**Kick-off: servo motor for hired lift and conveyor drives**

A rental firm that hires out temporary conveyor lines and goods lifts wants an asynchronous servo motor. Its units are moved every few weeks, wired by whoever is on site, and run hard. We plan 1,000 a year.

**Duty**
- 11 kW: 61.4 N m at 1,710 rpm. The same torque must be available continuously down to standstill, in air up to 40 °C.
- 300 N m for a few seconds.
- 3,200 N radial load at the middle of the shaft end. Bearings should last 10,000 h at rated speed.
- A loaded lift must stay put when the supply fails: hold at least the rated torque without power.
- IP54, shaft level.

**What it must fit**
- IEC flange FF215: spigot 180 j6, four M12 screws on a 215 mm circle, put in from the motor's side.
- Plain shaft end, 38 k6 x 80 mm, with an M12 centre thread.
- The bed lies 120 mm below the axis, and a guard lies as far to one side. Connectors may reach 180 mm from the axis, upward or to the free side. There is 700 mm behind the mounting face.
- Inverter: 390 V, 25 A continuous. It reads 5 V incremental position signals of 2,048 lines and a winding temperature sensor. 24 V and 230 V are also available.
- The firm's cables end in M40, M23 and M17 nuts.
- Crews lift with M8 eye bolts. No more than 85 kg.

**Service**
Depot fitters must be able to change the position sensor, and anything that moves cooling air, with the motor still bolted to its machine.

**Cost and shop**
Aim for a factory cost of 1,500 euros. We are a motor builder with our own machine shop. Our lathes hold no closer than ±0.014 mm at 180 mm diameter, and our pressure die casting runs A380 only.

---

## What full torque at standstill asks for

61.4 N m at 1,710 rpm (179 rad/s) is 11.0 kW. A four-pole motor on 60 Hz turns its field at 1,800 rpm, so slip is 5% and the cage loses 11,000 × 0.05 / 0.95 = 580 W. With copper and iron losses I allow 1.6 kW of heat in all. It must leave at any shaft speed.

The other hard cases are 300 N m through every joint, 3,200 N on the shaft end, and a bed only 120 mm below the axis. A full round FF215 flange has a radius of 125 mm and would hit that bed. The flange is therefore 214 mm square, with its corners on the 250 mm circle.

## Main choices

| Question | Chosen | Rejected, and why |
|---|---|---|
| Air | separate 230 V fan, in line behind the motor | Fan on the shaft: no air at standstill. Bare ribs: 0.8 m² × 8 W/m²K × 70 K = 450 W of the 1,600 |
| Core | standard IEC 112 cut, 170 mm outside | A 200 mm core: its radius of 100 mm runs into the M12 washers, whose inner edge is at 107.5 − 12 = 95.5 mm |
| Housing | extruded aluminium, about 11 kg | Same shape in iron: about 30 kg, which takes the motor past its limit of 85 kg |
| Brake | at the drive end, beside the locating bearing | At the floating end: shaft and housing grow unequally over the 384 mm between the bearings, and every 0.1 mm is a quarter of the 0.4 mm brake gap |
| Cage | A356 in a gravity die | A380: about 23% IACS against 38%, so 580 W becomes about 960 W |

The cost aim also favours the standard core, which needs no punching tool of ours.

## Torque from a 170 mm core

The stack is 240 mm long and the rotor 102.2 mm across, with a 0.4 mm air gap. Rated torque needs a shear of 61.4 / (2π × 0.0511² × 0.24) = 15.6 kPa, which is moderate with forced air. The winding has 18 coils of 14 turns in star. Six in series make 84 turns a phase, which puts the gap at about 0.8 T peak on 390 V.

The rotor's 28 closed slots are skewed by one stator slot. Bars of 71 mm² and end rings of 280 mm² carry the cage current.

## Carrying 300 N m to the machine

- **Shaft.** The weakest section is the circlip groove, 37.5 mm across. Torsion there is 16 × 300,000 / (π × 37.5³) = 29 MPa. The radial load adds 32 MPa of bending. With a notch factor of 4, bending is 128 MPa against a fatigue strength of about 230, and both together peak at 240 MPa against a yield point of 305. C45 is enough.
- **Core on shaft.** The shaft is 0.08 mm larger than the core's bore. Half of that, after tolerances, still presses at about 34 MPa and holds over 3,000 N m at a friction of 0.1.
- **Stator in housing.** The seat is 0.25 mm smaller than the stack. Aluminium outgrows it by 0.0019 mm/K, so about 0.08 mm remains at 110 °C. With a 6 mm wall that presses at about 2 MPa and holds over 3,000 N m at a friction of 0.15.
- **Housing to flange.** Four M8 tie rods at 8 kN each give 4 × 8,000 × 0.1 × 0.09 = 290 N m at poor friction. An 8 mm pin backs them; alone it would carry 300 / 0.094 = 3,200 N, or 64 MPa in shear.

## Two bearings, one of them hot

The front bearing centre lies 63.5 mm behind the load, and the bearings are 384.5 mm apart. The front bearing carries 3,200 × 448 / 384.5 = 3,730 N, or 3,800 N with rotor weight. A 6308 (42 kN) lasts (42 / 3.8)³ million turns, about 13,000 h at 1,710 rpm. A 6208 would last about 6,100 h.

The 6308 locates the shaft. The brake's pilot clamps its outer ring. A 6208 floats at the rear under a wave washer of 250 N. It sits close behind the cage, and I estimate 165 °C at its inner ring, so it gets C4 clearance, S1 rings and grease for 180 °C.

## Holding a lift without power

A bought permanent-magnet brake of 80 N m closes when its 24 V goes. Its magnet is screwed to the flange shield, so the holding torque bypasses the housing. The hub is keyed to the shaft, and a shim sets the 0.4 mm gap. The price is that brake work means taking the motor off its machine.

## Keeping the position sensor below 120 °C

The shaft's rear end may reach 167 °C. A stainless stub moves the encoder 30 mm back, to 2 mm from a thin aluminium cover that the fan cools. A spring coupling on two feet stops the case turning and follows 1 mm of end float each way.

## Air path

The fan blows round the encoder cover, through four windows in the rear shield, and along 36 grooves. I estimate 165 m³/h through 5,500 mm², or 8.3 m/s. At 53 W/K, 1.6 kW warms that air by 30 K. The fan needs 0.1 N m at 2,700 rpm, 28 W at its shaft; its motor takes 60 W.

## Pieces we make

| Piece | Material | Process | What it asks of the shape |
|---|---|---|---|
| Housing | 6063-T6 | extruded, turned, milled, ground | one section throughout; seat and registers ground in one holding |
| Flange shield | cast iron | sand-cast, turned, drilled, ground | 1° and 3° draft; a groove at the spigot's foot, where the wheel runs out |
| Rear shield | cast iron | sand-cast round one core, turned, drilled | drafted pot and windows |
| Shaft | C45 | turned, milled, ground | all seats on the same centres |
| Rotor cage | A356 | gravity die-cast into the stack | 3° draft on rings and blades |
| Gap ring | 11SMnPb30 | turned | press lead-in |
| Encoder stub | stainless 303 | turned | both tapers in one holding |
| Encoder cover | 5052-H32 | spun | rounded corners |
| Fan duct | 6063-T6 | extruded, drilled | one section |
| Fan plate, fan guard, brake lead arm | S235 | laser-cut | flat |

Bought: brake, encoder, fan, capacitor, bearings, lamination stacks, receptacles, seals and fasteners.

## Leads that let the shields come off

Three 6 mm² phase leads and an earth rise to the M40 receptacle. Brake leads cross above the turning armature on a steel arm and end in a plug under the same receptacle. Encoder and winding sensor share the M23, and the fan has the M17. With three inner plugs pulled, no lead ties a shield to the housing.

## Assembly and depot work

1. Wind the stator and drop it into the housing at 200 °C.
2. Cast the cage, shrink the core on the shaft, skim and balance.
3. Fit brake, bearings and flange shield to the rotor, and slide it in.
4. Add the rear shield, tie rods, stub and encoder.
5. Fit inner plugs, receptacles, cover, duct and fan.

Four M5 screws free the fan plate, and its cable has a loop so that the plate can be laid aside. The duct then lifts off. Four more screws open the encoder cover. The encoder's taper holds itself, so its hub has an M12 jacking thread over the sunk head of the centre screw. With the foot screws out and the centre screw slackened by two turns, an M12 screw presses on that head and draws the hub off.

## Check against the brief

| Target | Verdict |
|---|---|
| 11 kW, 61.4 N m down to standstill, 40 °C air | To be tested in a heat run. The encoder disc is estimated at 115 °C against 120 |
| 300 N m for seconds | Shaft and joints met; the magnetic peak is to be tested. It takes about 110 A, and the buyer has yet to say what the 25 A inverter gives for seconds |
| Bearings 10,000 h | Load life met, 13,000 h at the front; grease life to be tested in both bearings. It halves with every 15 K, so for the rear one at 165 °C it must first be worked out, and may call for a PFPE grease |
| Hold rated torque without power | Missed for a lift: the brake is rated 80 N m, 30% over, and hoist brakes usually get twice the load torque. One of about 2 × 61.4 = 123 N m must replace it; its room, weight and current have to be worked out, and it is to be tested hot, as its magnets weaken with heat |
| IP54 | To be tested. The shaft has a 0.24 mm gap and no lip, so the motor isn't for shaft-up mounting |
| Spigot 180 j6 | Met: ground, as the shaft's seats are. Off our lathe, which holds ±0.014, it would miss the lower limit of −0.011 by 0.003 mm |
| M12 screws on a 215 mm circle, shaft 38 k6 x 80 with M12 thread | Met |
| 120 mm to bed and guard | Met, about 107 mm |
| Connectors within 180 mm | Met: 159 mm up, 138 mm to the side |
| 700 mm behind the face | Met, 603 mm |
| 390 V, 25 A | 22.5 A expected, to be tested |
| Position and temperature signals, cable threads | Met for 2,048 lines at 5 V and for M40, M23 and M17, which can't be mixed up on site. Whether the inverter reads our KTY83 sensor is to be asked |
| 85 kg, M8 eye | The pieces add up to about 74 kg; to be weighed. The eye bolt is rated 140 kg |
| Fan and encoder changed in place | Fan met. The encoder can be reached, and is ordered with a jacking thread in its hub. Pulling it off is to be tested, and the test must show that the stub stays in the shaft; if not, it needs a fixing of its own |
| 1,500 euros | Not costed; all pieces have to be priced at 1,000 a year before release. Standard core, extruded housing and duct, and bought brake, encoder and fan serve it |

The eye hole lies 242 mm behind the mounting face, over the estimated centre of mass. An eye 26 mm further back would hang the motor some 11° shaft down, and it could swing against a hand as it is lifted free. The first weighing, with the larger brake, sets the exact place.

## Open points

The model below still lacks this change:

- Larger brake: it holds up release.

design.py (build123d, millimetres) builds the pieces and their assembly, and ends with product, the parts list, where each made piece names the folder of its shop programs. Its other words: bodies: what moves as one, the first standing still; joins: how the copies of a body hold; joints: a tree, each at 0 in the pose drawn; after: joints that move first; stops: copies that meet at the end of a range; cables: drawn only; order: each copy with the way it comes from, and how far; show: about six seconds of the product at work; in_place: wound, tied or threaded where it sits; yearly: how many are made in a year; spec: the ratings, loads, sizes and flows of such a product; drives: what moves each axis; tolerances: datums, sizes and fits that matter, by piece. Part 1 of 2:

FILE: design.py
"""Asynchronous servo motor, frame 21: 11 kW, 61.4 N m at 1710 rpm, with holding brake, encoder and separate fan.

The pieces on the motor's axis are built with z along the shaft, toward the fan, and y upward.
A name that ends in _Z is a station on that axis, measured from the flange face."""

import math

from build123d import *


# ---------------------------------------------------------------- threads and screws (ISO 261, ISO 4762)
PITCH = {3: 0.5, 4: 0.7, 5: 0.8, 6: 1, 8: 1.25, 12: 1.75}
CLEARANCE = {3: 3.4, 4: 4.5, 5: 5.5, 8: 9}
CAP_HEAD = {3: (5.5, 2.5), 4: (7, 3), 5: (8.5, 4)}  # head diameter, key
DRILL_POINT = 140
LEAD_IN = 0.5
CORD, CORD_GROOVE_W, CORD_GROOVE_DEEP = 2, 2.7, 1.5  # O-rings, squeezed by a quarter

# ---------------------------------------------------------------- flange shield: IEC 60072 FF215, form B5
FRAME = 214
FLANGE_D, FLANGE_T, FLANGE_EDGE = 250, 18, 0.8
SPIGOT_D, SPIGOT_BORE, SPIGOT_H = 180, 170, 4
SPIGOT_BAND = [-0.011, 0.014]  # j6, ground; the lathe would miss its lower limit by 0.003
RUNOUT_W, RUNOUT_DEEP = 1.5, 0.5  # groove at the spigot's foot, for the grinding wheel
INNER_FACE_Z = 1.5  # inside the spigot the face lies behind the shaft's shoulder, so that a hub on the shaft runs clear
MOUNT_PCD, MOUNT_D = 215, 14
POCKET_R0, POCKET_R1, POCKET_ARC, POCKET_DEEP, POCKET_CORNER = 68, 83, 70, 1.5, 3
MOAT_R0, MOAT_R1, MOAT_DEEP = 33, 46, 3
THROAT_D, THROAT_CHAMFER = 56, 1
THROAT_DEEP, THROAT_STEP_D = 9, 54  # seat of the gap ring
BRAKE_PCD, BRAKE_SCREWS, BRAKE_ANGLE = 120, 6, 30
BRAKE_SINK_D, BRAKE_SINK_DEEP = 10, 5.2
TIE_PCD, TIE_ANGLE = 195, 54.5  # M8 tie rods
TIE_L, TIE_NUT_DEEP = 480, 9.6  # a rod is run home in its dome nut, and the two go in as a bolt
SAND_DRAFT, POCKET_DRAFT = 1, 3
WEB_T, WEB_FILLET = 12, 3  # the wall between hub and register
HUB_D = 106  # bearing hub
REGISTER_D, REGISTER_BORE, REGISTER_H, REGISTER_PLAY = 171, 152, 8, 0.02  # H7/j6, centres a shield in the housing
REGISTER_GROOVE = 2.5  # from the housing's end to the O-ring groove
BOSS_W = 15  # ribs that carry the brake
TORQUE_PIN_AT, TORQUE_PIN_D, TORQUE_PIN_L, TORQUE_PIN_PLAY = (0, -94), 8, 16, 0.3  # clocks the housing and backs its friction at peak torque

# ---------------------------------------------------------------- housing
HOUSING, HOUSING_L = 204, 447
CHANNEL_ROOT, CHANNEL_MOUTH, CHANNEL_R = 58, 70, 12.5  # corner channels, for M12 mounting screws with ISO 7089 washers
LIP_TIP, LIP_FLUTE = 67, (63.7, 66)
SIDE_GROOVES = [(2.2, 8.5, 91), (10.9, 17.8, 90), (20.2, 27.2, 88), (29.6, 36.6, 86), (41, 47, 84), (51.5, 61.5, 88)]  # from, to, floor
TOP_GROOVES = [(28.5, 34, 88), (38.5, 47.6, 82), (50, 61.5, 88)]
RIB_TIP_R = 0.7
RIB_RELIEF, RIB_RELIEF_ANGLE = 5, 30  # the ribs are bevelled at the fan end, where the air comes out over them
RAW_BORE, STOP_L = 166, 5  # as extruded; a land of it stays as the stator's shoulder
CAVITY_D, REGISTER_L = 170.7, 10  # the bore before and behind the stator, and the length of it that is sized for a shield
POWER_Z, POWER_HOLE, POWER_HOLE_AT = 101, 22, -5
EARTH_POCKET_D, EARTH_POCKET_DEEP, EARTH_AT = 33, 9, 11.5  # under the power receptacle, with the M5 earth screw in its floor
FEEDBACK_Z, FEEDBACK_HOLE = 434, 18
EYE_Z, EYE_MOUTH = 242, 10  # over the estimated centre of mass
EYE_THREAD, EYE_DEEP, EYE_DRILLED = 8, 13.5, 15.5  # blind, for the 13 long shank of a DIN 580 M8 eye bolt (140 kg)
BLANK_X, BLANK_ZS, BLANK_DEEP, BLANK_MOUTH = 11, (34, 70), 10.5, 8  # M6, blind and plugged
REAR_Z = FLANGE_T + HOUSING_L

# ---------------------------------------------------------------- active parts: IEC 112 four-pole cut
SHEET, SHEETS = 0.5, 480
CORE_Z, CORE_L = 140, SHEETS * SHEET
STATOR_D, STATOR_BORE, AIR_GAP = 170, 103, 0.4
STATOR_SHRINK = 0.25  # the housing goes on at 200 C; it outgrows the stack by 0.002 a kelvin, and still grips by 0.08 at 110 C
STATOR_SEAT_D = STATOR_D - STATOR_SHRINK  # the stack is a standard size, so the interference comes off the housing's bore
STATOR_SLOTS, SLOT_MOUTH = 36, 2.8
STATOR_SLOT = ((55, 2.4), (68, 3.5))  # centre and radius of its inner and outer end
CLEAT_D = 5  # stacking notches in the stator's back
LINER_T, LINER_PLAY, LINER_OVER, LINER_END_D = 0.3, 0.05, 3, 150
COIL_SPAN, COIL_STRAIGHT, COIL_RISE, COIL_NOSE = 9, 5, 25, 8
COIL_LAYERS = ((60, 10, 13), (72.5, 11, 17))  # radius, depth and width of the inner and outer bundles
OVERHANG = COIL_STRAIGHT + COIL_RISE + COIL_NOSE
NOSE_R0, NOSE_R1, NOSE_W, SENSOR_ANGLE = 54, 79, 18.5, 105
ROTOR_D, ROTOR_BORE = STATOR_BORE - 2 * AIR_GAP, 50
ROTOR_SLOTS, SKEW = 28, 360 / STATOR_SLOTS
ROTOR_SLOT = ((34, 1.25), (47.8, 2.8))
END_RING_D, END_RING_BORE, END_RING_T, DIE_DRAFT = 101.4, 60, 14, 3
END_RING_R = (END_RING_D + END_RING_BORE) / 4
WAFTERS, WAFTER_L, WAFTER_W, WAFTER_H = 7, 13, 5, 12
ROTOR_SKIM = 0.2  # a side; it is turned off the cast core on its shaft
BALANCE_D, BALANCE_DEEP, BALANCE_PITCH = 8, 8, 16  # holes that bring the rotor to G2.5; their number and place differ from rotor to rotor

# ---------------------------------------------------------------- bearings: a 6308-2Z locates the shaft, a 6208-2Z floats
BEARING_BORE, BEARING_D, BEARING_W = 40, 90, 23
REAR_BEARING_D, REAR_BEARING_W = 80, 18
FRONT_BEARING = dict(outside=BEARING_D, wide=BEARING_W, inner=56, outer=76, ball=15, balls=8)
REAR_BEARING = dict(outside=REAR_BEARING_D, wide=REAR_BEARING_W, inner=52, outer=70, ball=12, balls=9)
SHOULDER_D, SHOULDER_RELIEF = 78, 1  # a shoulder touches the outer ring only
FRONT_BEARING_Z, REAR_BEARING_Z = 12, 399
JOURNAL_D, JOURNAL_BAND = BEARING_BORE + 0.016, [-0.012, 0.004]  # between k5 and m5, in the IT6 band that the grinder holds
FRONT_SEAT_D, REAR_SEAT_D = BEARING_D + 0.01, REAR_BEARING_D + 0.02  # H6 and G6
WAVE_D, WAVE_BORE, WAVE_T, WAVE_H, WAVES = 79, 67, 0.8, 3, 4
CLIP_T, CLIP_GROOVE_D, CLIP_GROOVE_W = 1.75, 37.5, 1.85  # DIN 471, 40 x 1.75
SHIM_D, SHIM_BORE, SHIM_T = 50, 40.1, 1  # DIN 988, picked in steps of 0.1: one sets the brake's gap, the other takes up the hub's end play
GAP_RING_BORE, GAP_RING_T, GAP_RING_PRESS = 40.5, 5, 0.09

# ---------------------------------------------------------------- permanent-magnet brake
BRAKE_D, BRAKE_BORE, BRAKE_L, BRAKE_PILOT = 138, 58, 36, 2
BRAKE_Z = FRONT_BEARING_Z + BEARING_W + BRAKE_PILOT
HUB_END_Z = BRAKE_Z - 0.2  # the brake stands off the flange's hub, so that its pilot clamps the bearing's outer ring
BRAKE_HUB_Z = FRONT_BEARING_Z + BEARING_W + SHIM_T
BRAKE_POCKET = (50, 63)
BRAKE_MAGNET_T, BRAKE_COIL_T, BRAKE_LINING_T = 4, 14, 4
BRAKE_TAP_DEEP = 12
PAD_W, PAD_L, PAD_R, PAD_TAP_DEEP, OUTLET_L, OUTLET_H = 18, 33, 73, 7, 7, 7  # the outlet of its leads, and the pad behind it
ARM_Z, ARM_L, ARM_T, ARM_SCREW_ZS = 45, 51, 1.9, (52, 64)  # carries the leads over the armature, to a socket under the power receptacle
BRAKE_SOCKET_Z, SOCKET_EAR, SOCKET_EAR_T = 91, 9, 2
ARMATURE_D, ARMATURE_BORE, ARMATURE_T, BRAKE_GAP = 136, 84, 8, 0.4
BRAKE_SPRING_T, RIVET_PCD, RIVET_D, RIVET_HEAD = 0.8, 106, 6, (10, 2.5)
BRAKE_HUB_D, BRAKE_SLEEVE_D, BRAKE_HUB_T = 124, 55, 7.8
ARMATURE_Z = BRAKE_Z + BRAKE_L
BRAKE_SPRING_Z = ARMATURE_Z + ARMATURE_T + BRAKE_GAP
BRAKE_END_Z = BRAKE_SPRING_Z + BRAKE_SPRING_T + BRAKE_HUB_T
KEY_W, KEY_H, KEY_L, KEYWAY_DEEP, HUB_KEYWAY_DEEP, KEY_Z = 12, 8, 50, 5, 3.3, 63  # DIN 6885 A

# ---------------------------------------------------------------- shaft: end 38 k6 x 80, centre hole DIN 332 D M12
SHAFT_END_D, SHAFT_END_L, SHAFT_CHAMFER = 38 + 0.01, 80, 1  # the middle of k6
CENTRE_CONE_D, CENTRE_D, CENTRE_DEEP, CENTRE_THREAD = 18.1, 13, 9.5, 28
SHAFT_BODY_D, COLLAR_D, COLLAR_L, CORE_PRESS = 48, 56, 10, 0.08
SHAFT_REAR_Z = REAR_BEARING_Z + REAR_BEARING_W + 1
# seat of the encoder's stub: taper 9.25, 1 : 10, behind a 60 degree centre, with M5 for the central screw
TAPER_D, TAPER, TAPER_MOUTH, TAPER_PILOT_D, TAPER_PILOT_DEEP, TAPER_TAP_DEEP = 9.25, 0.1, 13, 8, 16, 24
# the stainless stub repeats that seat further back: it holds the rotor's heat off the encoder, and lifts it out of the pot toward its cooled cover
STUB_RISE, STUB_D, STUB_NECK_L = 30, 15, 6

# ---------------------------------------------------------------- rear shield
REAR_T, REAR_FLAT, REAR_CORNER_R = 24, 140, 8
REAR_FLOOR, PLENUM, PLENUM_NOTCH, PLENUM_R, PLENUM_FILLET, POT_DRAFT = 10, 205.6, 68, 5, 2, 2
DISC_D, WINDOW_TO, WINDOW_W, WINDOW_R, WINDOW_DRAFT, TIE_BOSS_D = 178, 103, 126, 3, 4, 18  # air windows, as wide as the housing's grooves reach
POT_D, POT_BORE, POT_Z, POT_FLOOR = 146, 134, 424, 8  # reaches into the housing, with the encoder's stub and feet in it and the bearing before it
REAR_HUB_D, REAR_HUB_Z, REAR_BORE = 94, REAR_BEARING_Z - 1, 31
SEAT_D, SEAT_DEEP, NUT_SEAT_D, ENCODER_SEAT_D = 171, 2, 17, 90  # seats of the encoder cover, the tie nuts and the encoder
LEAD_WAY_W, LEAD_WAY_R, LEAD_WAY_Z = 52, 53, 448  # an opening in the pot, under the feedback receptacle
DUCT_SCREW, DUCT_TAP_DEEP = (78, 86), 13
DOWEL_AT, DOWEL_D, DOWEL_L, DOWEL_DEEP, DOWEL_PLAY, DOWEL_PILOT = 73, 4, 10, 6, 0.2, (3.8, 8)
WINDOW_L = REAR_FLOOR + PLENUM_FILLET
SEAT_Z = REAR_Z + REAR_FLOOR - SEAT_DEEP
ENCODER_Z = POT_Z + POT_FLOOR - SEAT_DEEP + STUB_RISE
POST_D = 12  # two posts on the pot's floor carry the encoder's feet

# ---------------------------------------------------------------- encoder and its cover
ENCODER_D, ENCODER_L, ENCODER_WALL, ENCODER_LIFT = 58, 30, 2, 4
ENCODER_HUB_D, ENCODER_HUB_END, ENCODER_DISC_D, ENCODER_TAPER_L = 20, 16, 46, 10
ENCODER_JACK_D, ENCODER_JACK_DEEP = 12, 20  # M12, with the centre screw's head at its bottom; a screw that presses on that head draws the hub off its taper
ENCODER_PCD, ENCODER_FOOT_D, ENCODER_FOOT_H, ENCODER_TAP_DEEP = 72, 8, 5, 6
COUPLING_W, COUPLING_T, COUPLING_TAB = 4, 0.5, 10  # a spring ring that keeps the case from turning and lets it follow the shaft's floating end
ENCODER_BOARD_AT, ENCODER_SOCKET_AT, ENCODER_SOCKET_R = 17, 24, 35.5
COVER_BORE, COVER_H, COVER_T, COVER_BEND, COVER_D = 130, 23, 2.28, 3, 170  # its crown lies 2 behind the encoder, and draws its heat
COVER_PCD, COVER_TAP_DEEP, COVER_RING_BORE = 159, 9, 142

# ---------------------------------------------------------------- fan unit
DUCT_Z, DUCT_L = REAR_Z + REAR_T, 45
DUCT_NOTCH, DUCT_NOTCH_R, DUCT_FLUTE = 74, 8, (65, 69)
DUCT_BORE, DUCT_WALL, DUCT_INNER_R = 194, 5, 4
PLATE_Z, PLATE, PLATE_CORNER, PLATE_T = DUCT_Z + DUCT_L, 188, 12, 4.76
PLATE_TAB = (202, 142)  # where it closes the duct
FAN_Z = PLATE_Z + PLATE_T
FAN_D, FAN_BORE, FAN_L, FAN_PCD, FAN_POST_D = 150, 144, 58, 162, 11
FAN_HUB_D, FAN_BLADES, FAN_STRUT = 68, 7, (8, 6)
FAN_BOX, FAN_BOX_H, FAN_BOX_GLAND = 44, 20, (12, 10)  # the fan's sealed terminal box and its two glands
GUARD_T, GUARD_SLOT, GUARD_RADII, GUARD_SPOKES, GUARD_SPOKE = 1.9, 6, (37, 45, 53, 61, 69), 8, 3
CAPACITOR, CAPACITOR_EAR, CAPACITOR_AT = (37, 26, 15), 24.5, (0, -82)
FAN_EARTH_AT = (84, 42)
GLAND_THREAD, GLAND_PITCH, GLAND_H, FAN_CABLE_D = 12, 1.5, 22, 6  # seals the back of the fan's receptacle
FAN_PLUG_Z = DUCT_Z + DUCT_L / 2

# ---------------------------------------------------------------- angled receptacles, which swivel on their flanges
GASKET_T, GASKET_SQUEEZED, SWIVEL_SEAM, LID_SEAM = 1, 0.85, 1, 0.5
PLUG_SPIGOT_L, PLUG_PRESS = 4, 0.03  # an elbow in its base and a nose in its elbow
POWER_PLUG = dict(flange=40, thick=4, holes=32, screw=4, column=37, collar=13, axis=35, barrel=43, reach=45, thread=40, nose=12, swivel=16, bore=28, pins=6)  # M40 x 1.5
FEEDBACK_PLUG = dict(flange=28, thick=3, holes=22.6, screw=3, column=24, collar=8, axis=28, barrel=25, reach=26, thread=23, nose=13, swivel=-8, bore=FEEDBACK_HOLE, pins=12)  # M23 x 1
FAN_PLUG = dict(flange=26, thick=3, holes=20, screw=3, column=19, collar=6, axis=20, barrel=21, reach=20, thread=17, nose=9, swivel=0, bore=13, pins=3)  # M17 x 1
PLUG_TAP_DEEP, FAN_PLUG_TAP_DEEP = 8.5, 7

# ---------------------------------------------------------------- wiring
SLEEVE_T, SLEEVE_PLAY, SLEEVE_L, SHORT_SLEEVE_L = 1, 0.06, 19, 9  # silicone, in each hole that leads pass
WIDE_PLUG, NARROW_PLUG = (10, 6), (6, 4)  # keyed plugs: brake and encoder, sensor
INNER_PLUG_IN, INNER_PLUG_OUT, INNER_PLUG_GRIP, SOCKET_H, SENSOR_H = 5, 7, 0.03, 8, 3
EARTH_LUG = dict(screw=5, palm=9.5, thick=1.2, tube=5.5, barrel=11, reach=8.5)
FAN_LUG = dict(screw=4, palm=8, thick=0.75, tube=3.3, barrel=4.8, reach=11)
EARTH_LUG_ANGLE = -60
LOCK_WASHER = {4: (7.6, 1.5, 0.9), 5: (9.2, 1.8, 1.2)}  # DIN 127 B: outside, width, thickness
EAR_T, EAR_WASHER = 2.5, (9, 4.3, 0.8)

# ---------------------------------------------------------------- foils
FOIL_T, RATING_LABEL, RATING_Z = 0.2, (36, 76), 355
WARNING_SIDE, WARNING_TOP_Z, WARNING_REAR_Z = 17, 281, 477

UP = (Align.CENTER, Align.CENTER, Align.MIN)
DOWN = (Align.CENTER, Align.CENTER, Align.MAX)
CUT = Mode.SUBTRACT


def polar(r, degrees):
    return r * math.cos(math.radians(degrees)), r * math.sin(math.radians(degrees))


def slope(degrees):
    return math.tan(math.radians(degrees))


def core_d(thread):
    """The tap drill, to a tenth."""
    return math.floor((thread - PITCH[thread]) * 10 + 0.51) / 10 if thread != 12 else 10.2


def drilled_depth(thread, deep):
    return deep + 3 * PITCH[thread]


def tap_hole(thread, deep):
    """A blind tapped hole at each current location, along its -z."""
    Cylinder(thread / 2, deep, align=DOWN, mode=CUT)
    Cylinder(core_d(thread) / 2, drilled_depth(thread, deep), align=DOWN, mode=CUT)


def half_section(points, rounded=(), radius=0):
    """A section (radius, z) to revolve; the corners listed in rounded get the radius."""
    with BuildSketch(Plane.XZ) as section:
        with BuildLine():
            Polyline(*points, close=True)
        make_face()
        if rounded:
            fillet([v for v in section.vertices() if any(math.dist((v.X, v.Y), p) < 1e-6 for p in rounded)], radius)
    return section.sketch


def ring(outer, inner, high, z=0, mode=Mode.ADD):
    revolve(half_section([(inner / 2, z), (outer / 2, z), (outer / 2, z + high), (inner / 2, z + high)]), Axis.Z, mode=mode)


def pear(ends, shrink=0):
    """A slot between two round ends, which leaves teeth of even width."""
    (x0, r0), (x1, r1) = ((x, r - shrink) for x, r in ends)
    s = (r1 - r0) / (x1 - x0)
    c = math.sqrt(1 - s * s)
    with BuildSketch() as slot:
        with BuildLine():
            inner = ThreePointArc((x0 - r0 * s, r0 * c), (x0 - r0, 0), (x0 - r0 * s, -r0 * c))
            outer = ThreePointArc((x1 - r1 * s, -r1 * c), (x1 + r1, 0), (x1 - r1 * s, r1 * c))
            Line(inner @ 1, outer @ 0)
            Line(outer @ 1, inner @ 0)
        make_face()
    return slot.sketch


def twisted(sketch, high, turn, steps=4):
    """A sketch that turns about z as it rises."""
    rim = sketch.face().outer_wire()
    return Solid.make_loft([Pos(0, 0, high * k / steps) * Rot(0, 0, turn * k / steps) * rim for k in range(steps + 1)], ruled=True)


def four_ways(x, y):
    """A point and its three quarter turns."""
    return [(x, y), (-y, x), (-x, -y), (y, -x)]


def octagon(across, flat):
    return [p for pair in zip(four_ways(across / 2, flat / 2), four_ways(flat / 2, across / 2)) for p in pair]


def register_section(z, way):
    """The outside of a shield's register from the housing's end at z, with its O-ring groove and lead-in."""
    r, root = (REGISTER_D - REGISTER_PLAY) / 2, REGISTER_D / 2 - CORD_GROOVE_DEEP
    steps = [(r, 0), (r, REGISTER_GROOVE), (root, REGISTER_GROOVE), (root, REGISTER_GROOVE + CORD_GROOVE_W), (r, REGISTER_GROOVE + CORD_GROOVE_W),
             (r, REGISTER_H - LEAD_IN), (r - LEAD_IN, REGISTER_H)]
    return [(x, z + way * h) for x, h in steps]


# ================================================================ made pieces
def flange_outline():
    with BuildSketch() as outline:
        Rectangle(FRAME, FRAME)
        Circle(FLANGE_D / 2, mode=Mode.INTERSECT)
    return outline.sketch


def flange_well(top):
    """The cast hollow between the hub and the register, open up to top."""
    inner = lambda z: (HUB_D / 2 + (HUB_END_Z - z) * slope(POCKET_DRAFT), z)
    outer = lambda z: (REGISTER_BORE / 2 - (FLANGE_T + REGISTER_H - z) * slope(POCKET_DRAFT), z)
    return half_section([inner(top), inner(WEB_T), outer(WEB_T), outer(top)], (inner(WEB_T), outer(WEB_T)), WEB_FILLET)


def flange_moat():
    with BuildSketch(Plane.XZ) as section:
        with BuildLine():
            arc = ThreePointArc((MOAT_R0, INNER_FACE_Z), ((MOAT_R0 + MOAT_R1) / 2, INNER_FACE_Z + MOAT_DEEP), (MOAT_R1, INNER_FACE_Z))
            Line(arc @ 1, arc @ 0)
        make_face()
    return section.sketch


def flange_pockets():
    with BuildSketch() as pocket:
        Circle(POCKET_R1)
        Circle(POCKET_R0, mode=CUT)
        Polygon((0, 0), polar(FRAME, -POCKET_ARC / 2), polar(FRAME, POCKET_ARC / 2), align=None, mode=Mode.INTERSECT)
        fillet([v for v in pocket.vertices() if abs(v.Y) > 1], POCKET_CORNER)
    with BuildSketch() as pockets:
        with PolarLocations(0, 4):
            add(pocket.sketch)
    return pockets.sketch


def brake_ribs():
    with BuildSketch(Plane.XY.offset(WEB_T - 1)) as ribs:
        with PolarLocations(0, BRAKE_SCREWS, BRAKE_ANGLE):
            with Locations((BRAKE_PCD / 2 - 2, 0)):
                SlotCenterToCenter(4, BOSS_W + 2)
    return ribs.sketch


def make_flange_shield():
    face, seat, back = INNER_FACE_Z, FRONT_BEARING_Z, FLANGE_T
    with BuildPart() as shield:
        extrude(flange_outline(), FLANGE_T, taper=SAND_DRAFT)
        chamfer(shield.edges().group_by(Axis.Z)[0], FLANGE_EDGE)
        # centring spigot, and the face inside it
        r0, r1 = SPIGOT_BORE / 2, SPIGOT_D / 2
        revolve(half_section([(r0, 0), (r0, LEAD_IN - SPIGOT_H), (r0 + LEAD_IN, -SPIGOT_H), (r1 - LEAD_IN, -SPIGOT_H), (r1, LEAD_IN - SPIGOT_H), (r1, 0)]), Axis.Z)
        Cylinder(r0, face, align=UP, mode=CUT)
        ring(SPIGOT_D + 2 * RUNOUT_W, SPIGOT_D, RUNOUT_DEEP, mode=CUT)
        # register, hub and the ribs for the brake
        revolve(half_section([(0, back), *register_section(back, 1), (BRAKE_PCD / 2, back + REGISTER_H), (BRAKE_PCD / 2, HUB_END_Z), (0, HUB_END_Z)]), Axis.Z)
        revolve(flange_well(HUB_END_Z + 1), Axis.Z, mode=CUT)
        extrude(brake_ribs(), HUB_END_Z - WEB_T + 1, taper=POCKET_DRAFT)
        # throat and bearing seat
        revolve(half_section([(0, face), (THROAT_D / 2 + THROAT_CHAMFER, face), (THROAT_D / 2, face + THROAT_CHAMFER), (THROAT_D / 2, THROAT_DEEP), (THROAT_STEP_D / 2, THROAT_DEEP),
                              (THROAT_STEP_D / 2, seat - SHOULDER_RELIEF), (SHOULDER_D / 2, seat - SHOULDER_RELIEF), (SHOULDER_D / 2, seat), (FRONT_SEAT_D / 2, seat),
                              (FRONT_SEAT_D / 2, HUB_END_Z - LEAD_IN), (FRONT_SEAT_D / 2 + LEAD_IN, HUB_END_Z), (0, HUB_END_Z)]), Axis.Z, mode=CUT)
        # cast recesses of the face
        revolve(flange_moat(), Axis.Z, mode=CUT)
        extrude(Plane.XY.offset(face) * flange_pockets(), POCKET_DEEP, taper=20, mode=CUT)
        for pcd, start, d in ((MOUNT_PCD, 45, MOUNT_D), (TIE_PCD, TIE_ANGLE, 8)):  # mounting holes, and M8 for the tie rods
            with PolarLocations(pcd / 2, 4, start):
                Hole(d / 2)
                Cone(d / 2 + LEAD_IN, 0, d / 2 + LEAD_IN, align=UP, mode=CUT)
        with PolarLocations(BRAKE_PCD / 2, BRAKE_SCREWS, BRAKE_ANGLE):
            Hole(CLEARANCE[5] / 2)
            Cylinder(BRAKE_SINK_D / 2, face + BRAKE_SINK_DEEP, align=UP, mode=CUT)
        with Locations((*TORQUE_PIN_AT, back)):
            Cylinder(TORQUE_PIN_D / 2, TORQUE_PIN_L / 2, align=DOWN, mode=CUT)
    return shield.part


def flutes(across, flute):
    """A V-groove beside each of a profile's eight lips."""
    with Locations(octagon(across, sum(flute))):
        Rectangle(*[(flute[1] - flute[0]) / math.sqrt(2)] * 2, rotation=45, mode=CUT)


def grooves(table):
    """The grooves between the ribs of two opposite sides."""
    with BuildSketch() as sketch:
        for start, end, floor in table:
            with GridLocations(HOUSING, start + end, 2, 2):
                SlotOverall(HOUSING - 2 * floor, end - start)
    return sketch.sketch


def housing_profile():
    """The extruded section."""
    half = HOUSING / 2
    with BuildSketch() as channel:
        Polygon((CHANNEL_ROOT, CHANNEL_ROOT), (half, CHANNEL_MOUTH), (half, half), (CHANNEL_MOUTH, half), align=None)
        fillet(channel.vertices().sort_by(Axis.X)[0], CHANNEL_R)
    with BuildSketch() as profile:
        Rectangle(HOUSING, HOUSING)
        Rectangle(*[(half + LIP_TIP) * math.sqrt(2)] * 2, rotation=45, mode=Mode.INTERSECT)
        with PolarLocations(0, 4):
            add(channel.sketch, mode=CUT)
        flutes(HOUSING, LIP_FLUTE)
        add([grooves(SIDE_GROOVES), Rot(0, 0, 90) * grooves(TOP_GROOVES)], mode=CUT)
        fillet([v for v in profile.vertices() if max(abs(v.X), abs(v.Y)) > half - 0.01], RIB_TIP_R)
        Circle(RAW_BORE / 2, mode=CUT)
        with PolarLocations(TIE_PCD / 2, 4, TIE_ANGLE):
            Circle(CLEARANCE[8] / 2, mode=CUT)
    return profile.sketch


def upward(r, z, x=0):
    """A place that far over the axis, z upward and y toward the flange."""
    return Location((x, r, z), (-90, 0, 0))


def on_top(z, x=0, origin=0):
    """A place on the housing's top strip."""
    return upward(HOUSING / 2, z - origin, x)


def rib_relief():
    """The wedge that is milled off one side at the fan end."""
    half, past = HOUSING / 2, RIB_RELIEF + 1
    wedge = half_section([(half - RIB_RELIEF, HOUSING_L), (half + 1, HOUSING_L), (half + 1, HOUSING_L - past / slope(RIB_RELIEF_ANGLE))])
    with BuildPart() as relief:
        extrude(wedge, half, both=True)
    return relief.part


def make_housing():
    core0, core1, r, cavity = CORE_Z - FLANGE_T, CORE_Z + CORE_L - FLANGE_T, REGISTER_D / 2, CAVITY_D / 2
    mouth = [(0, 0), (r + 2 * LEAD_IN * slope(30), 0), (r, 2 * LEAD_IN), (r, REGISTER_L), (cavity, REGISTER_L)]  # with a lead-in for the O-ring
    relief = rib_relief()
    with BuildPart() as housing:
        extrude(housing_profile(), HOUSING_L)
        with PolarLocations(0, 4):
            add(relief, mode=CUT)
        # registers, and the seat that the stator enters from the fan end
        revolve(half_section([*mouth, (cavity, core0 - STOP_L), (0, core0 - STOP_L)]), Axis.Z, mode=CUT)
        revolve(half_section([*((x, HOUSING_L - z) for x, z in mouth), (cavity, core1 + 3), (STATOR_SEAT_D / 2, core1 + 1), (STATOR_SEAT_D / 2, core0), (0, core0)]), Axis.Z, mode=CUT)
        for z, plug in ((POWER_Z, POWER_PLUG), (FEEDBACK_Z, FEEDBACK_PLUG)):
            with Locations(on_top(z, origin=FLANGE_T)):
                with GridLocations(plug["holes"], plug["holes"], 2, 2):
                    tap_hole(plug["screw"], PLUG_TAP_DEEP)
        # ways for the leads, the earth pocket and its M5 hole
        for z, d, deep in ((FEEDBACK_Z, FEEDBACK_HOLE, HOUSING / 4), (POWER_Z + POWER_HOLE_AT, POWER_HOLE, HOUSING / 4),
                           (POWER_Z, EARTH_POCKET_D, EARTH_POCKET_DEEP), (POWER_Z + EARTH_AT, EARTH_LUG["screw"], HOUSING / 4)):
            with Locations(on_top(z, origin=FLANGE_T)):
                Cylinder(d / 2, deep, align=DOWN, mode=CUT)
        with Locations(on_top(EYE_Z, origin=FLANGE_T)):
            Cylinder(EYE_THREAD / 2, EYE_DEEP, align=DOWN, mode=CUT)
            Cylinder(core_d(EYE_THREAD) / 2, EYE_DRILLED, align=DOWN, mode=CUT)
            Cone(0, EYE_MOUTH / 2, EYE_MOUTH / 2, align=DOWN, mode=CUT)
        with Locations([on_top(z, BLANK_X, FLANGE_T) for z in BLANK_ZS]):
            tap_hole(6, BLANK_DEEP)
            Cone(0, BLANK_MOUTH / 2, BLANK_MOUTH / 2, align=DOWN, mode=CUT)
        with Locations(TORQUE_PIN_AT):
            Cylinder((TORQUE_PIN_D + TORQUE_PIN_PLAY) / 2, TORQUE_PIN_L / 2 + 1, align=UP, mode=CUT)
    return housing.part


def rear_outline():
    with BuildSketch() as outline:
        Polygon(*octagon(FRAME, REAR_FLAT), align=None)
        fillet(outline.vertices(), REAR_CORNER_R)
    return outline.sketch


def cross(across, notch, radius):
    """A square less its four corners."""
    with BuildSketch() as shape:
        Rectangle(across, 2 * notch)
        Rectangle(2 * notch, across)
        fillet(shape.vertices(), radius)
    return shape.sketch


def rear_plenum(top):
    """The hollow behind the floor, open rearward to top."""
    spare = (top - REAR_T) * slope(POT_DRAFT)
    mouth = Plane.XY.offset(top) * cross(PLENUM + 2 * spare, PLENUM_NOTCH + spare, PLENUM_R)
    with BuildPart() as plenum:
        extrude(mouth, REAR_FLOOR - top, taper=POT_DRAFT)
        fillet(plenum.edges().group_by(Axis.Z)[0], PLENUM_FILLET)
    return plenum.part


def rear_windows():
    """The four air windows at the joint face. They widen from the floor toward the housing, and pass round the tie rods."""
    with BuildSketch() as window:
        Rectangle(WINDOW_TO, WINDOW_W, align=(Align.MIN, Align.CENTER))
        Circle(DISC_D / 2, mode=CUT)
        with Locations(Location(polar(TIE_PCD / 2, TIE_ANGLE - 90), 180)):
            Circle(TIE_BOSS_D / 2, mode=CUT)
            Rectangle(2 * TIE_BOSS_D, TIE_BOSS_D - 4, align=(Align.MIN, Align.CENTER), mode=CUT)
        fillet([v for v in window.vertices() if abs(v.Y) > 1], WINDOW_R)
    with BuildSketch() as windows:
        with PolarLocations(0, 4):
            add(window.sketch)
    return windows.sketch


def pot_outside(front):
    """The half section's outline from the register's end, along the pot and the bearing hub, to front."""
    pot = lambda z: (POT_D / 2 + (REGISTER_H + z) * slope(POT_DRAFT), z)
    hub = lambda z: (REAR_HUB_D / 2 + (z + REAR_Z - REAR_HUB_Z) * slope(POT_DRAFT), z)
    return [pot(-REGISTER_H), pot(POT_Z - REAR_Z), hub(POT_Z - REAR_Z), hub(front), (0, front)]


def pot_room():
    floor = POT_Z + POT_FLOOR - REAR_Z
    corner = (POT_BORE / 2 - (REAR_FLOOR - floor) * slope(POT_DRAFT), floor)
    return half_section([(0, floor), corner, (POT_BORE / 2, REAR_FLOOR), (0, REAR_FLOOR)], [corner], WEB_FILLET)


def encoder_posts():
    """As cast, before their tops are faced."""
    floor, top = POT_Z + POT_FLOOR - REAR_Z, ENCODER_Z + SEAT_DEEP - REAR_Z
    root = (POST_D / 2 + (top - floor) * slope(POT_DRAFT), floor)
    foot = root[0] + WEB_FILLET + 1
    with BuildPart() as post:
        revolve(half_section([(0, floor - 1), (foot, floor - 1), (foot, floor), root, (POST_D / 2, top), (0, top)], [root], WEB_FILLET), Axis.Z)
    return [place * post.part for place in PolarLocations(ENCODER_PCD / 2, 2)]


def lead_way():
    """The opening through the pot's floor and wall."""
    with BuildPart() as way:
        with BuildSketch(Plane.XY.offset(POT_Z - REAR_Z)):
            with Locations((0, LEAD_WAY_R)):
                RectangleRounded(LEAD_WAY_W, POT_D / 2 - LEAD_WAY_R + 10, 4, align=(Align.CENTER, Align.MIN))
        extrude(amount=LEAD_WAY_Z - POT_Z, taper=POT_DRAFT)
    return way.part


def make_rear_shield():
    hub_end, seat = REAR_HUB_Z - REAR_Z, REAR_BEARING_Z + REAR_BEARING_W + WAVE_H - REAR_Z
    floor, encoder_floor = SEAT_Z - REAR_Z, ENCODER_Z - REAR_Z
    outside, way, plenum, posts = pot_outside(hub_end), lead_way(), rear_plenum(REAR_T), encoder_posts()
    with BuildPart() as shield:
        extrude(rear_outline(), REAR_T, taper=SAND_DRAFT)
        # plenum and air windows
        add(plenum, mode=CUT)
        extrude(rear_windows(), WINDOW_L, taper=WINDOW_DRAFT, mode=CUT)
        # register, pot, posts and hub
        revolve(half_section([(0, 0), *register_section(0, -1), *outside], outside[:3], WEB_FILLET), Axis.Z)
        revolve(pot_room(), Axis.Z, mode=CUT)
        add(posts)
        add(way, mode=CUT)
        # seats of the bearing, the encoder and its cover
        revolve(half_section([(0, hub_end), (REAR_SEAT_D / 2 + LEAD_IN, hub_end), (REAR_SEAT_D / 2, hub_end + LEAD_IN), (REAR_SEAT_D / 2, seat), (REAR_BORE / 2, seat),
                              (REAR_BORE / 2, encoder_floor), (ENCODER_SEAT_D / 2, encoder_floor), (ENCODER_SEAT_D / 2, floor),
                              (SEAT_D / 2, floor), (SEAT_D / 2, REAR_T), (0, REAR_T)]), Axis.Z, mode=CUT)
        groove = COVER_RING_BORE + CORD
        ring(groove + CORD_GROOVE_W, groove - CORD_GROOVE_W, CORD_GROOVE_DEEP, floor - CORD_GROOVE_DEEP, CUT)
        with Locations((0, 0, floor)):
            with PolarLocations(TIE_PCD / 2, 4, TIE_ANGLE):
                Hole(CLEARANCE[8] / 2)
                Cylinder(NUT_SEAT_D / 2, REAR_T, align=UP, mode=CUT)
            with PolarLocations(COVER_PCD / 2, 4, 0):
                tap_hole(4, COVER_TAP_DEEP)
        with Locations((0, 0, encoder_floor)):
            with PolarLocations(ENCODER_PCD / 2, 2):
                tap_hole(3, ENCODER_TAP_DEEP)
        with Locations((0, 0, REAR_T)):
            with Locations(four_ways(*DUCT_SCREW)):
                tap_hole(5, DUCT_TAP_DEEP)
            with Locations(four_ways(DOWEL_AT, DOWEL_AT)[::2]):
                Cylinder(DOWEL_D / 2, DOWEL_DEEP, align=DOWN, mode=CUT)
                Cylinder(DOWEL_PILOT[0] / 2, DOWEL_PILOT[1], align=DOWN, mode=CUT)
    return shield.part


def stator_slot():
    with BuildSketch() as slot:
        add(pear(STATOR_SLOT))
        with Locations((STATOR_BORE / 2, 0)):
            Rectangle(2 * (STATOR_SLOT[0][0] - STATOR_BORE / 2), SLOT_MOUTH)
    return slot.sketch


def stator_cut():
    slot = stator_slot()
    with BuildSketch() as cut:
        Circle(STATOR_D / 2)
        Circle(STATOR_BORE / 2, mode=CUT)
        with PolarLocations(0, STATOR_SLOTS):
            add(slot, mode=CUT)
        with PolarLocations(STATOR_D / 2 + CLEAT_D / 4, 4, 45):
            Circle(CLEAT_D / 2, mode=CUT)
    return cut.sketch


def cage_bars():
    bar = twisted(pear(ROTOR_SLOT), CORE_L, SKEW)
    return [Rot(0, 0, k * 360 / ROTOR_SLOTS) * bar for k in range(ROTOR_SLOTS)]


def end_ring(high, blades=0):
    """A short-circuit ring; at the drive end it has blades that stir the air."""
    lean = high * slope(DIE_DRAFT)
    with BuildPart() as end:
        revolve(half_section([(END_RING_BORE / 2, 0), (END_RING_D / 2, 0), (END_RING_D / 2 - lean, high), (END_RING_BORE / 2 + lean, high)]), Axis.Z)
        if blades:
            with BuildSketch(Plane.XY.offset(high)):
                with PolarLocations(END_RING_R, blades):
                    SlotOverall(WAFTER_L, WAFTER_W)
            extrude(amount=WAFTER_H, taper=DIE_DRAFT)
    return end.part


def balance_holes():
    """Where a ring is drilled, between two blades."""
    return [polar(END_RING_R, 180 + side * BALANCE_PITCH / 2) for side in (-1, 1)]


def make_rotor_cage():
    bars, front, rear = cage_bars(), end_ring(END_RING_T, WAFTERS), end_ring(END_RING_T)
    with BuildPart() as cage:
        add(bars)
        add(front, rotation=(180, 0, 0))
        with Locations((0, 0, CORE_L)):
            add(rear)
        with Locations(Location((0, 0, -END_RING_T), (180, 0, 0)), (0, 0, CORE_L + END_RING_T)):
            with Locations(balance_holes()):
                Cylinder(BALANCE_D / 2, BALANCE_DEEP, align=DOWN, mode=CUT)
    return cage.part


def shaft_steps():
    """Diameter and end of each step, from the drive end."""
    return [(SHAFT_END_D, 0), (JOURNAL_D, BRAKE_END_Z + SHIM_T), (SHAFT_BODY_D, CORE_Z - COLLAR_L), (COLLAR_D, CORE_Z), (ROTOR_BORE + CORE_PRESS, CORE_Z + CORE_L + 2),
            (SHAFT_BODY_D, REAR_BEARING_Z), (JOURNAL_D, SHAFT_REAR_Z)]


def taper_start():
    """How far behind the shaft's end the centre's cone meets the encoder's taper."""
    return (TAPER_MOUTH - TAPER_D) / 2 / slope(30)


def edge_break(d, beside):
    """The chamfer on a step's outer corner."""
    return 0.3 if abs(d - beside) < 3 else LEAD_IN if beside else SHAFT_CHAMFER


def stepped_section(start, steps):
    """The half section of a stepped shaft."""
    points = [(0, start)]
    for (d, z), (following, _) in zip([(0, start), *steps], [*steps, (0, 0)]):
        c = edge_break(max(d, following), min(d, following))
        points += [(d / 2, z)] * bool(d) + [(following / 2 - c, z), (following / 2, z + c)] if following > d else [(d / 2, z - c), (d / 2 - c, z), (following / 2, z)]
    return half_section(points)


def make_shaft():
    front = -SHAFT_END_L
    with BuildPart() as shaft:
        revolve(stepped_section(front, shaft_steps()), Axis.Z)
        ring(COLLAR_D, CLIP_GROOVE_D, CLIP_GROOVE_W, FRONT_BEARING_Z - CLIP_T, CUT)
        with Locations(Location((0, 0, front), (180, 0, 0))):
            Cone(0, CENTRE_CONE_D / 2, CENTRE_CONE_D / 2 / slope(30), align=DOWN, mode=CUT)
            Cylinder(CENTRE_D / 2, CENTRE_DEEP, align=DOWN, mode=CUT)
            tap_hole(12, CENTRE_THREAD)
        with Locations((0, 0, SHAFT_REAR_Z)):  # for the encoder
            Cone(0, TAPER_MOUTH / 2, TAPER_MOUTH / 2 / slope(30), align=DOWN, mode=CUT)
            with Locations((0, 0, -taper_start())):
                Cone(TAPER_PILOT_D / 2, TAPER_D / 2, (TAPER_D - TAPER_PILOT_D) / TAPER, align=DOWN, mode=CUT)
            Cylinder(TAPER_PILOT_D / 2, TAPER_PILOT_DEEP, align=DOWN, mode=CUT)
            tap_hole(5, TAPER_TAP_DEEP)
        with BuildSketch(Plane.ZX.offset(BEARING_BORE / 2 - KEYWAY_DEEP)):  # for the brake hub
            with Locations((KEY_Z, 0)):
                SlotOverall(KEY_L, KEY_W)
        extrude(amount=KEY_H, mode=CUT)
    return shaft.part


def make_encoder_stub():  # its origin lies at the mouth of the shaft's taper
    r, neck, end = STUB_D / 2, TAPER_D / 2, STUB_RISE + LEAD_IN
    tip, floor = neck - TAPER * ENCODER_TAPER_L / 2, STUB_RISE - (TAPER_D - TAPER_PILOT_D) / TAPER
    with BuildPart() as stub:
        revolve(half_section([(0, -ENCODER_TAPER_L), (tip, -ENCODER_TAPER_L), (neck, 0), (neck, STUB_NECK_L), (r - LEAD_IN, STUB_NECK_L), (r, STUB_NECK_L + LEAD_IN),
                              (r, end - LEAD_IN), (r - LEAD_IN, end), (0, end)]), Axis.Z)
        # the encoder's seat, and the way for the central screw
        revolve(half_section([(0, floor), (TAPER_PILOT_D / 2, floor), (neck, STUB_RISE), (neck + LEAD_IN, end), (0, end)]), Axis.Z, mode=CUT)
        Hole(CLEARANCE[5] / 2)
    return stub.part


def make_brake_lead_arm():  # its x points to the fan
    with BuildPart() as arm:
        with BuildSketch():
            RectangleRounded(ARM_L, PAD_W, 2, align=(Align.MIN, Align.CENTER))
            with Locations([(z - ARM_Z, 0) for z in ARM_SCREW_ZS]):
                Circle(CLEARANCE[4] / 2, mode=CUT)
            with Locations((BRAKE_SOCKET_Z - SOCKET_EAR - ARM_Z, 0)):
                Circle(3 / 2, mode=CUT)  # M3
        extrude(amount=ARM_T)
    return arm.part


def make_gap_ring():
    r0, r1 = GAP_RING_BORE / 2, (THROAT_D + GAP_RING_PRESS) / 2
    with BuildPart() as gap_ring:
        revolve(half_section([(r0, 0), (r1, 0), (r1, GAP_RING_T - LEAD_IN), (r1 - LEAD_IN, GAP_RING_T), (r0 + LEAD_IN, GAP_RING_T), (r0, GAP_RING_T - LEAD_IN)]), Axis.Z)
    return gap_ring.part


def make_encoder_cover():
    r, t = COVER_BORE / 2, COVER_T
    with BuildPart() as cover:
        with BuildSketch(Plane.XZ) as section:
            with BuildLine():
                Polyline((0, COVER_H), (r, COVER_H), (r, 0), (COVER_D / 2, 0), (COVER_D / 2, t), (r + t, t), (r + t, COVER_H + t), (0, COVER_H + t), close=True)
            make_face()
            for corner, radius in (((r, COVER_H), 2 * COVER_BEND), ((r + t, COVER_H + t), 2 * COVER_BEND + t), ((r + t, t), COVER_BEND), ((r, 0), COVER_BEND + t)):
                fillet(section.vertices().sort_by_distance(corner)[0], radius)
        revolve(axis=Axis.Z)
        with PolarLocations(COVER_PCD / 2, 4, 0):
            Hole(CLEARANCE[4] / 2)
    return cover.part


def duct_profile():
    """The extruded section."""
    half = FRAME / 2
    inside = cross(DUCT_BORE, DUCT_NOTCH - DUCT_WALL, DUCT_INNER_R)
    with BuildSketch() as profile:
        Polygon(*octagon(FRAME, REAR_FLAT), align=None)
        with Locations(four_ways(DUCT_NOTCH + half / 2, DUCT_NOTCH + half / 2)):
            RectangleRounded(half, half, DUCT_NOTCH_R, mode=CUT)
        flutes(FRAME, DUCT_FLUTE)
        fillet([v for v in profile.vertices() if max(abs(v.X), abs(v.Y)) > DUCT_BORE / 2], LEAD_IN)
        add(inside, mode=CUT)
    return profile.sketch


def on_duct_side(origin=0):
    """The fan receptacle's place, z outward and y toward the flange."""
    return Location(Plane((FRAME / 2, 0, FAN_PLUG_Z - origin), x_dir=(0, -1, 0), z_dir=(1, 0, 0)))


def make_fan_duct():
    with BuildPart() as duct:
        extrude(duct_profile(), DUCT_L)
        with Locations(on_duct_side(DUCT_Z)):
            Cylinder(GLAND_THREAD / 2, FRAME / 4, align=DOWN, mode=CUT)  # M12 x 1.5
            with GridLocations(FAN_PLUG["holes"], FAN_PLUG["holes"], 2, 2):
                tap_hole(FAN_PLUG["screw"], FAN_PLUG_TAP_DEEP)
        with Locations(four_ways(DOWEL_AT, DOWEL_AT)[::2]):
            Cylinder((DOWEL_D + DOWEL_PLAY) / 2, DOWEL_DEEP, align=UP, mode=CUT)
    return duct.part


def plate_tapped_holes():
    return [*(polar(FAN_PCD / 2, 45 + 90 * k) for k in range(4)), (CAPACITOR_AT[0] - CAPACITOR_EAR, CAPACITOR_AT[1]), FAN_EARTH_AT]


def make_fan_plate():
    with BuildPart() as plate:
        with BuildSketch() as outline:
            Polygon(*octagon(PLATE, PLATE - 2 * PLATE_CORNER), align=None)
            Rectangle(*PLATE_TAB)
            Rectangle(*PLATE_TAB, rotation=90)
            fillet(outline.vertices(), 2.5)
            Circle(FAN_BORE / 2, mode=CUT)
            with Locations(four_ways(*DUCT_SCREW)):
                Circle(CLEARANCE[5] / 2, mode=CUT)
            with Locations(plate_tapped_holes()):
                Circle(4 / 2, mode=CUT)  # M4
        extrude(amount=PLATE_T)
    return plate.part


def fan_outline():
    """The fan's ring with its four posts."""
    with BuildSketch() as outline:
        Circle(FAN_D / 2)
        with PolarLocations(FAN_PCD / 2 - FAN_POST_D / 2, 4, 45):
            SlotCenterToCenter(FAN_POST_D, FAN_POST_D)
        fillet([v for v in outline.vertices() if abs(math.hypot(v.X, v.Y) - FAN_D / 2) < 0.01 and abs(v.Y) > 1], 3)
        with PolarLocations(FAN_PCD / 2, 4, 45):
            Circle(CLEARANCE[4] / 2, mode=CUT)
    return outline.sketch


def make_fan_guard():
    outline = fan_outline()
    with BuildPart() as guard:
        with BuildSketch():
            add(outline)
            for r in GUARD_RADII:
                spoke = math.degrees((GUARD_SPOKE + GUARD_SLOT) / 2 / r)
                with PolarLocations(0, GUARD_SPOKES):
                    SlotArc(Edge.make_circle(r, start_angle=spoke, end_angle=360 / GUARD_SPOKES - spoke), GUARD_SLOT, mode=CUT)
        extrude(amount=GUARD_T)
    return guard.part


# ================================================================ wound in place
def make_slot_liners():  # 36 folded liners, their wedges and an end sheet as one solid
    outside, inside = pear(STATOR_SLOT, LINER_PLAY), pear(STATOR_SLOT, LINER_PLAY + LINER_T)
    with BuildPart() as liners:
        ring(LINER_END_D, STATOR_BORE + 1, SHEET, -SHEET)
        for slot, mode in ((outside, Mode.ADD), (inside, CUT)):
            with BuildSketch(Plane.XY.offset(-LINER_OVER)):
                with PolarLocations(0, STATOR_SLOTS):
                    add(slot)
            extrude(amount=CORE_L + 2 * LINER_OVER, mode=mode)
    return liners.part


def end_turns():
    """One end of the lap winding: each coil rises from its slot in the inner layer and returns, nine slots on, in the outer one."""
    step, coils = 360 / STATOR_SLOTS, STATOR_SLOTS // 2
    half_span = COIL_SPAN * step / 2
    bundles = [twisted(Rot(0, 0, start) * Pos(r, 0) * Rectangle(deep, wide), COIL_RISE, turn, 3)
               for (r, deep, wide), start, turn in zip(COIL_LAYERS, (-half_span, half_span), (half_span, -half_span))]
    with BuildPart() as noses:
        with Locations((0, 0, COIL_RISE)):
            with PolarLocations((NOSE_R0 + NOSE_R1) / 2, coils):
                Box(NOSE_R1 - NOSE_R0, NOSE_W, COIL_NOSE, align=UP)
        fillet([e for e in noses.edges() if e.center().Z > COIL_RISE + 1], 3)
        ring(NOSE_R0 + NOSE_R1 + 4, NOSE_R0 + NOSE_R1 - 4, 3, COIL_RISE + 1)  # lacing
    turned = Rot(0, 0, half_span)
    return [turned * noses.part, *(turned * Rot(0, 0, 2 * step * k) * bundle for k in range(coils) for bundle in bundles)]

def make_stator_coils():  # 18 coils of 14 turns in three phases, with their separators and resin, as one solid
    side, turns = pear(STATOR_SLOT, 2 * LINER_PLAY + LINER_T), end_turns()
    rear, front = Pos(0, 0, CORE_L + COIL_STRAIGHT), Pos(0, 0, -COIL_STRAIGHT) * Rot(0, 0, 90) * Rot(180, 0, 0)
    with BuildPart() as coils:
        with BuildSketch(Plane.XY.offset(-COIL_STRAIGHT)):
            with PolarLocations(0, STATOR_SLOTS):
                add(side)
        extrude(amount=CORE_L + 2 * COIL_STRAIGHT)
    return coils.part.fuse(*(end * solid for end in (front, rear) for solid in turns), glue=True)


def make_winding_sensor():
    socket = inner_socket(NARROW_PLUG)
    with BuildPart() as sensor:
        Box(12, 4, SENSOR_H, align=UP)
        with Locations((0, 0, SENSOR_H + SOCKET_H)):
            add(socket)
    return sensor.part


# ================================================================ bought units
def keyed_section(size, more=0):
    """A plug's section; one cut corner lets it go in one way only."""
    with BuildSketch() as section:
        Rectangle(size[0] + more, size[1] + more)
        chamfer(section.vertices().sort_by_distance(size)[0], size[1] / 3)
    return section.sketch


def inner_socket(size):
    """A socket whose mouth lies at z = 0."""
    section = keyed_section(size)
    with BuildPart() as socket:
        Box(size[0] + 4, size[1] + 3, SOCKET_H, align=DOWN)
        extrude(section, -INNER_PLUG_IN, mode=CUT)
    return socket.part


def make_inner_plug(size):  # its contacts aren't drawn
    section = keyed_section(size, INNER_PLUG_GRIP)
    with BuildPart() as plug:
        extrude(Plane.XY.offset(-INNER_PLUG_IN) * section, INNER_PLUG_IN + INNER_PLUG_OUT)
        chamfer(plug.edges().group_by(Axis.Z)[0], LEAD_IN)
    return plug.part


def make_brake_socket():
    body = inner_socket(WIDE_PLUG)
    with BuildPart() as socket:
        with BuildSketch(Plane.XY.offset(-SOCKET_H)):
            with Locations((0, SOCKET_EAR / 2)):
                SlotCenterToCenter(SOCKET_EAR, 7, rotation=90)
            with Locations((0, SOCKET_EAR)):
                Circle(CLEARANCE[3] / 2, mode=CUT)
        extrude(amount=SOCKET_EAR_T)
        add(body)
    return socket.part


def make_stator_stack():  # its sheets are drawn as one block
    with BuildPart() as stack:
        extrude(stator_cut(), CORE_L)
    return stack.part


def make_rotor_stack():  # its sheets are drawn as one block, and as skimmed
    slots = cage_bars()
    with BuildPart() as stack:
        ring(ROTOR_D, ROTOR_BORE, CORE_L)
        add(slots, mode=CUT)
    return stack.part


def ball_track(size):
    return (size["inner"] + size["outer"]) / 4 - 0.5


def make_bearing_inner_ring(size):
    with BuildPart() as inner:
        ring(size["inner"], BEARING_BORE, size["wide"])
        chamfer(inner.edges().filter_by(GeomType.CIRCLE).sort_by(SortBy.RADIUS)[:2], 1)
        with Locations((0, 0, size["wide"] / 2)):
            with PolarLocations(ball_track(size), size["balls"], 180 / size["balls"]):
                Sphere(size["ball"] / 2, rotation=(0, 90, 0))
    return inner.part


def make_bearing_outer_ring(size):
    r0, r1, r2, w = size["inner"] / 2 + 0.04, size["outer"] / 2, size["outside"] / 2, size["wide"]
    side = [(r2, 1), (r2 - 1, 0), (r1, 0), (r1, 0.6), (r0, 0.6), (r0, 1.6), (r1, 1.6)]  # with its shield
    with BuildPart() as outer:
        revolve(half_section([*side, *((r, w - z) for r, z in reversed(side))]), Axis.Z)
        with Locations((0, 0, w / 2)):
            Torus(ball_track(size), size["ball"] / 2 + 0.1, mode=CUT)
    return outer.part


def make_wave_washer():
    wave = (WAVE_H - WAVE_T) / 2
    rim = lambda d: Edge.make_spline([(*polar(d / 2, a), wave + wave * math.cos(math.radians(WAVES * a))) for a in range(0, 360, 9)], periodic=True)
    with BuildPart() as washer:
        extrude(Face.make_surface_from_curves(rim(WAVE_BORE), rim(WAVE_D)), WAVE_T, dir=(0, 0, 1))
    return washer.part


def make_circlip():
    inner, lug, back, wide, gap, hole = CLIP_GROOVE_D / 2, 6, 4.4, 5, 5.6, 2.5
    across = (gap + wide) / 2
    with BuildPart() as clip:
        with BuildSketch() as flat:
            with Locations((0, 0.2 * back)):
                Circle(inner + 0.8 * back)
            with Locations((-across, -0.6 * inner), (across, -0.6 * inner)):
                Rectangle(wide, inner + lug, align=(Align.CENTER, Align.MAX))
            Circle(inner + lug, mode=Mode.INTERSECT)
            Circle(inner, mode=CUT)
            Rectangle(gap, inner + 2 * lug, align=(Align.CENTER, Align.MAX), mode=CUT)
            fillet(flat.vertices(), 0.15 * back)
            down = math.sqrt((inner + lug - hole) ** 2 - across**2)
            with Locations((-across, -down), (across, -down)):
                Circle(hole / 2, mode=CUT)
        extrude(amount=CLIP_T)
    return clip.part


def make_key():
    with BuildPart() as key:
        with BuildSketch():
            SlotOverall(KEY_L, KEY_W)
        extrude(amount=KEY_H)
        chamfer(key.edges().filter_by(Plane.XY), LEAD_IN)
    return key.part


def make_brake_body():
    deep = BRAKE_MAGNET_T + BRAKE_COIL_T + BRAKE_LINING_T
    with BuildPart() as body:
        ring(BRAKE_D, BRAKE_BORE, BRAKE_L)
        ring(BEARING_D - 0.04, SHOULDER_D, BRAKE_PILOT, -BRAKE_PILOT)
        ring(2 * BRAKE_POCKET[1], 2 * BRAKE_POCKET[0], deep, BRAKE_L - deep, CUT)
        with Locations((0, BRAKE_D / 2 - 2, 0)):
            Box(PAD_W, PAD_R - BRAKE_D / 2 + 2, PAD_L, align=(Align.CENTER, Align.MIN, Align.MIN))
        with Locations((0, PAD_R, 0)):
            Box(PAD_W, OUTLET_H, OUTLET_L, align=(Align.CENTER, Align.MIN, Align.MIN))
        with Locations([upward(PAD_R, z - BRAKE_Z) for z in ARM_SCREW_ZS]):
            Cylinder(4 / 2, PAD_TAP_DEEP, align=DOWN, mode=CUT)  # M4
        with PolarLocations(BRAKE_PCD / 2, BRAKE_SCREWS, BRAKE_ANGLE):
            Cylinder(5 / 2, BRAKE_TAP_DEEP, align=UP, mode=CUT)  # M5
    return body.part


def make_brake_insert(thick):
    """Magnets, coil and lining, which fill the groove between the poles."""
    with BuildPart() as insert:
        ring(2 * BRAKE_POCKET[1] - 0.06, 2 * BRAKE_POCKET[0] + 0.06, thick)
    return insert.part


def make_brake_armature():
    neck = BRAKE_GAP + BRAKE_SPRING_T
    with BuildPart() as armature:
        ring(ARMATURE_D, ARMATURE_BORE, ARMATURE_T)
        with Locations((0, 0, ARMATURE_T)):
            with PolarLocations(RIVET_PCD / 2, 3):
                Cylinder(RIVET_D / 2, neck, align=UP)
                with Locations((0, 0, neck)):
                    Cylinder(RIVET_HEAD[0] / 2, RIVET_HEAD[1], align=UP)
    return armature.part


def make_brake_spring():
    with BuildPart() as spring:
        ring(BRAKE_HUB_D - 2, ARMATURE_BORE + 6, BRAKE_SPRING_T)
        with PolarLocations(RIVET_PCD / 2, 3):
            Hole(RIVET_D / 2 + 0.03)
    return spring.part


def make_brake_hub():
    length = BRAKE_END_Z - BRAKE_HUB_Z
    with BuildPart() as hub:
        ring(BRAKE_SLEEVE_D, JOURNAL_D + 0.01, length)
        ring(BRAKE_HUB_D, BRAKE_SLEEVE_D - 2, BRAKE_HUB_T, length - BRAKE_HUB_T)
        ring(ARMATURE_BORE - 0.1, BRAKE_SLEEVE_D - 2, ARMATURE_T, length - BRAKE_HUB_T - ARMATURE_T)
        chamfer(hub.edges().filter_by(GeomType.CIRCLE).sort_by(SortBy.RADIUS)[:2], LEAD_IN)
        Box(KEY_W + 0.02, BEARING_BORE / 2 + HUB_KEYWAY_DEEP, length, align=(Align.CENTER, Align.MIN, Align.MIN), mode=CUT)
        with PolarLocations(RIVET_PCD / 2, 3):
            Hole(RIVET_HEAD[0] / 2 + 1)
    return hub.part
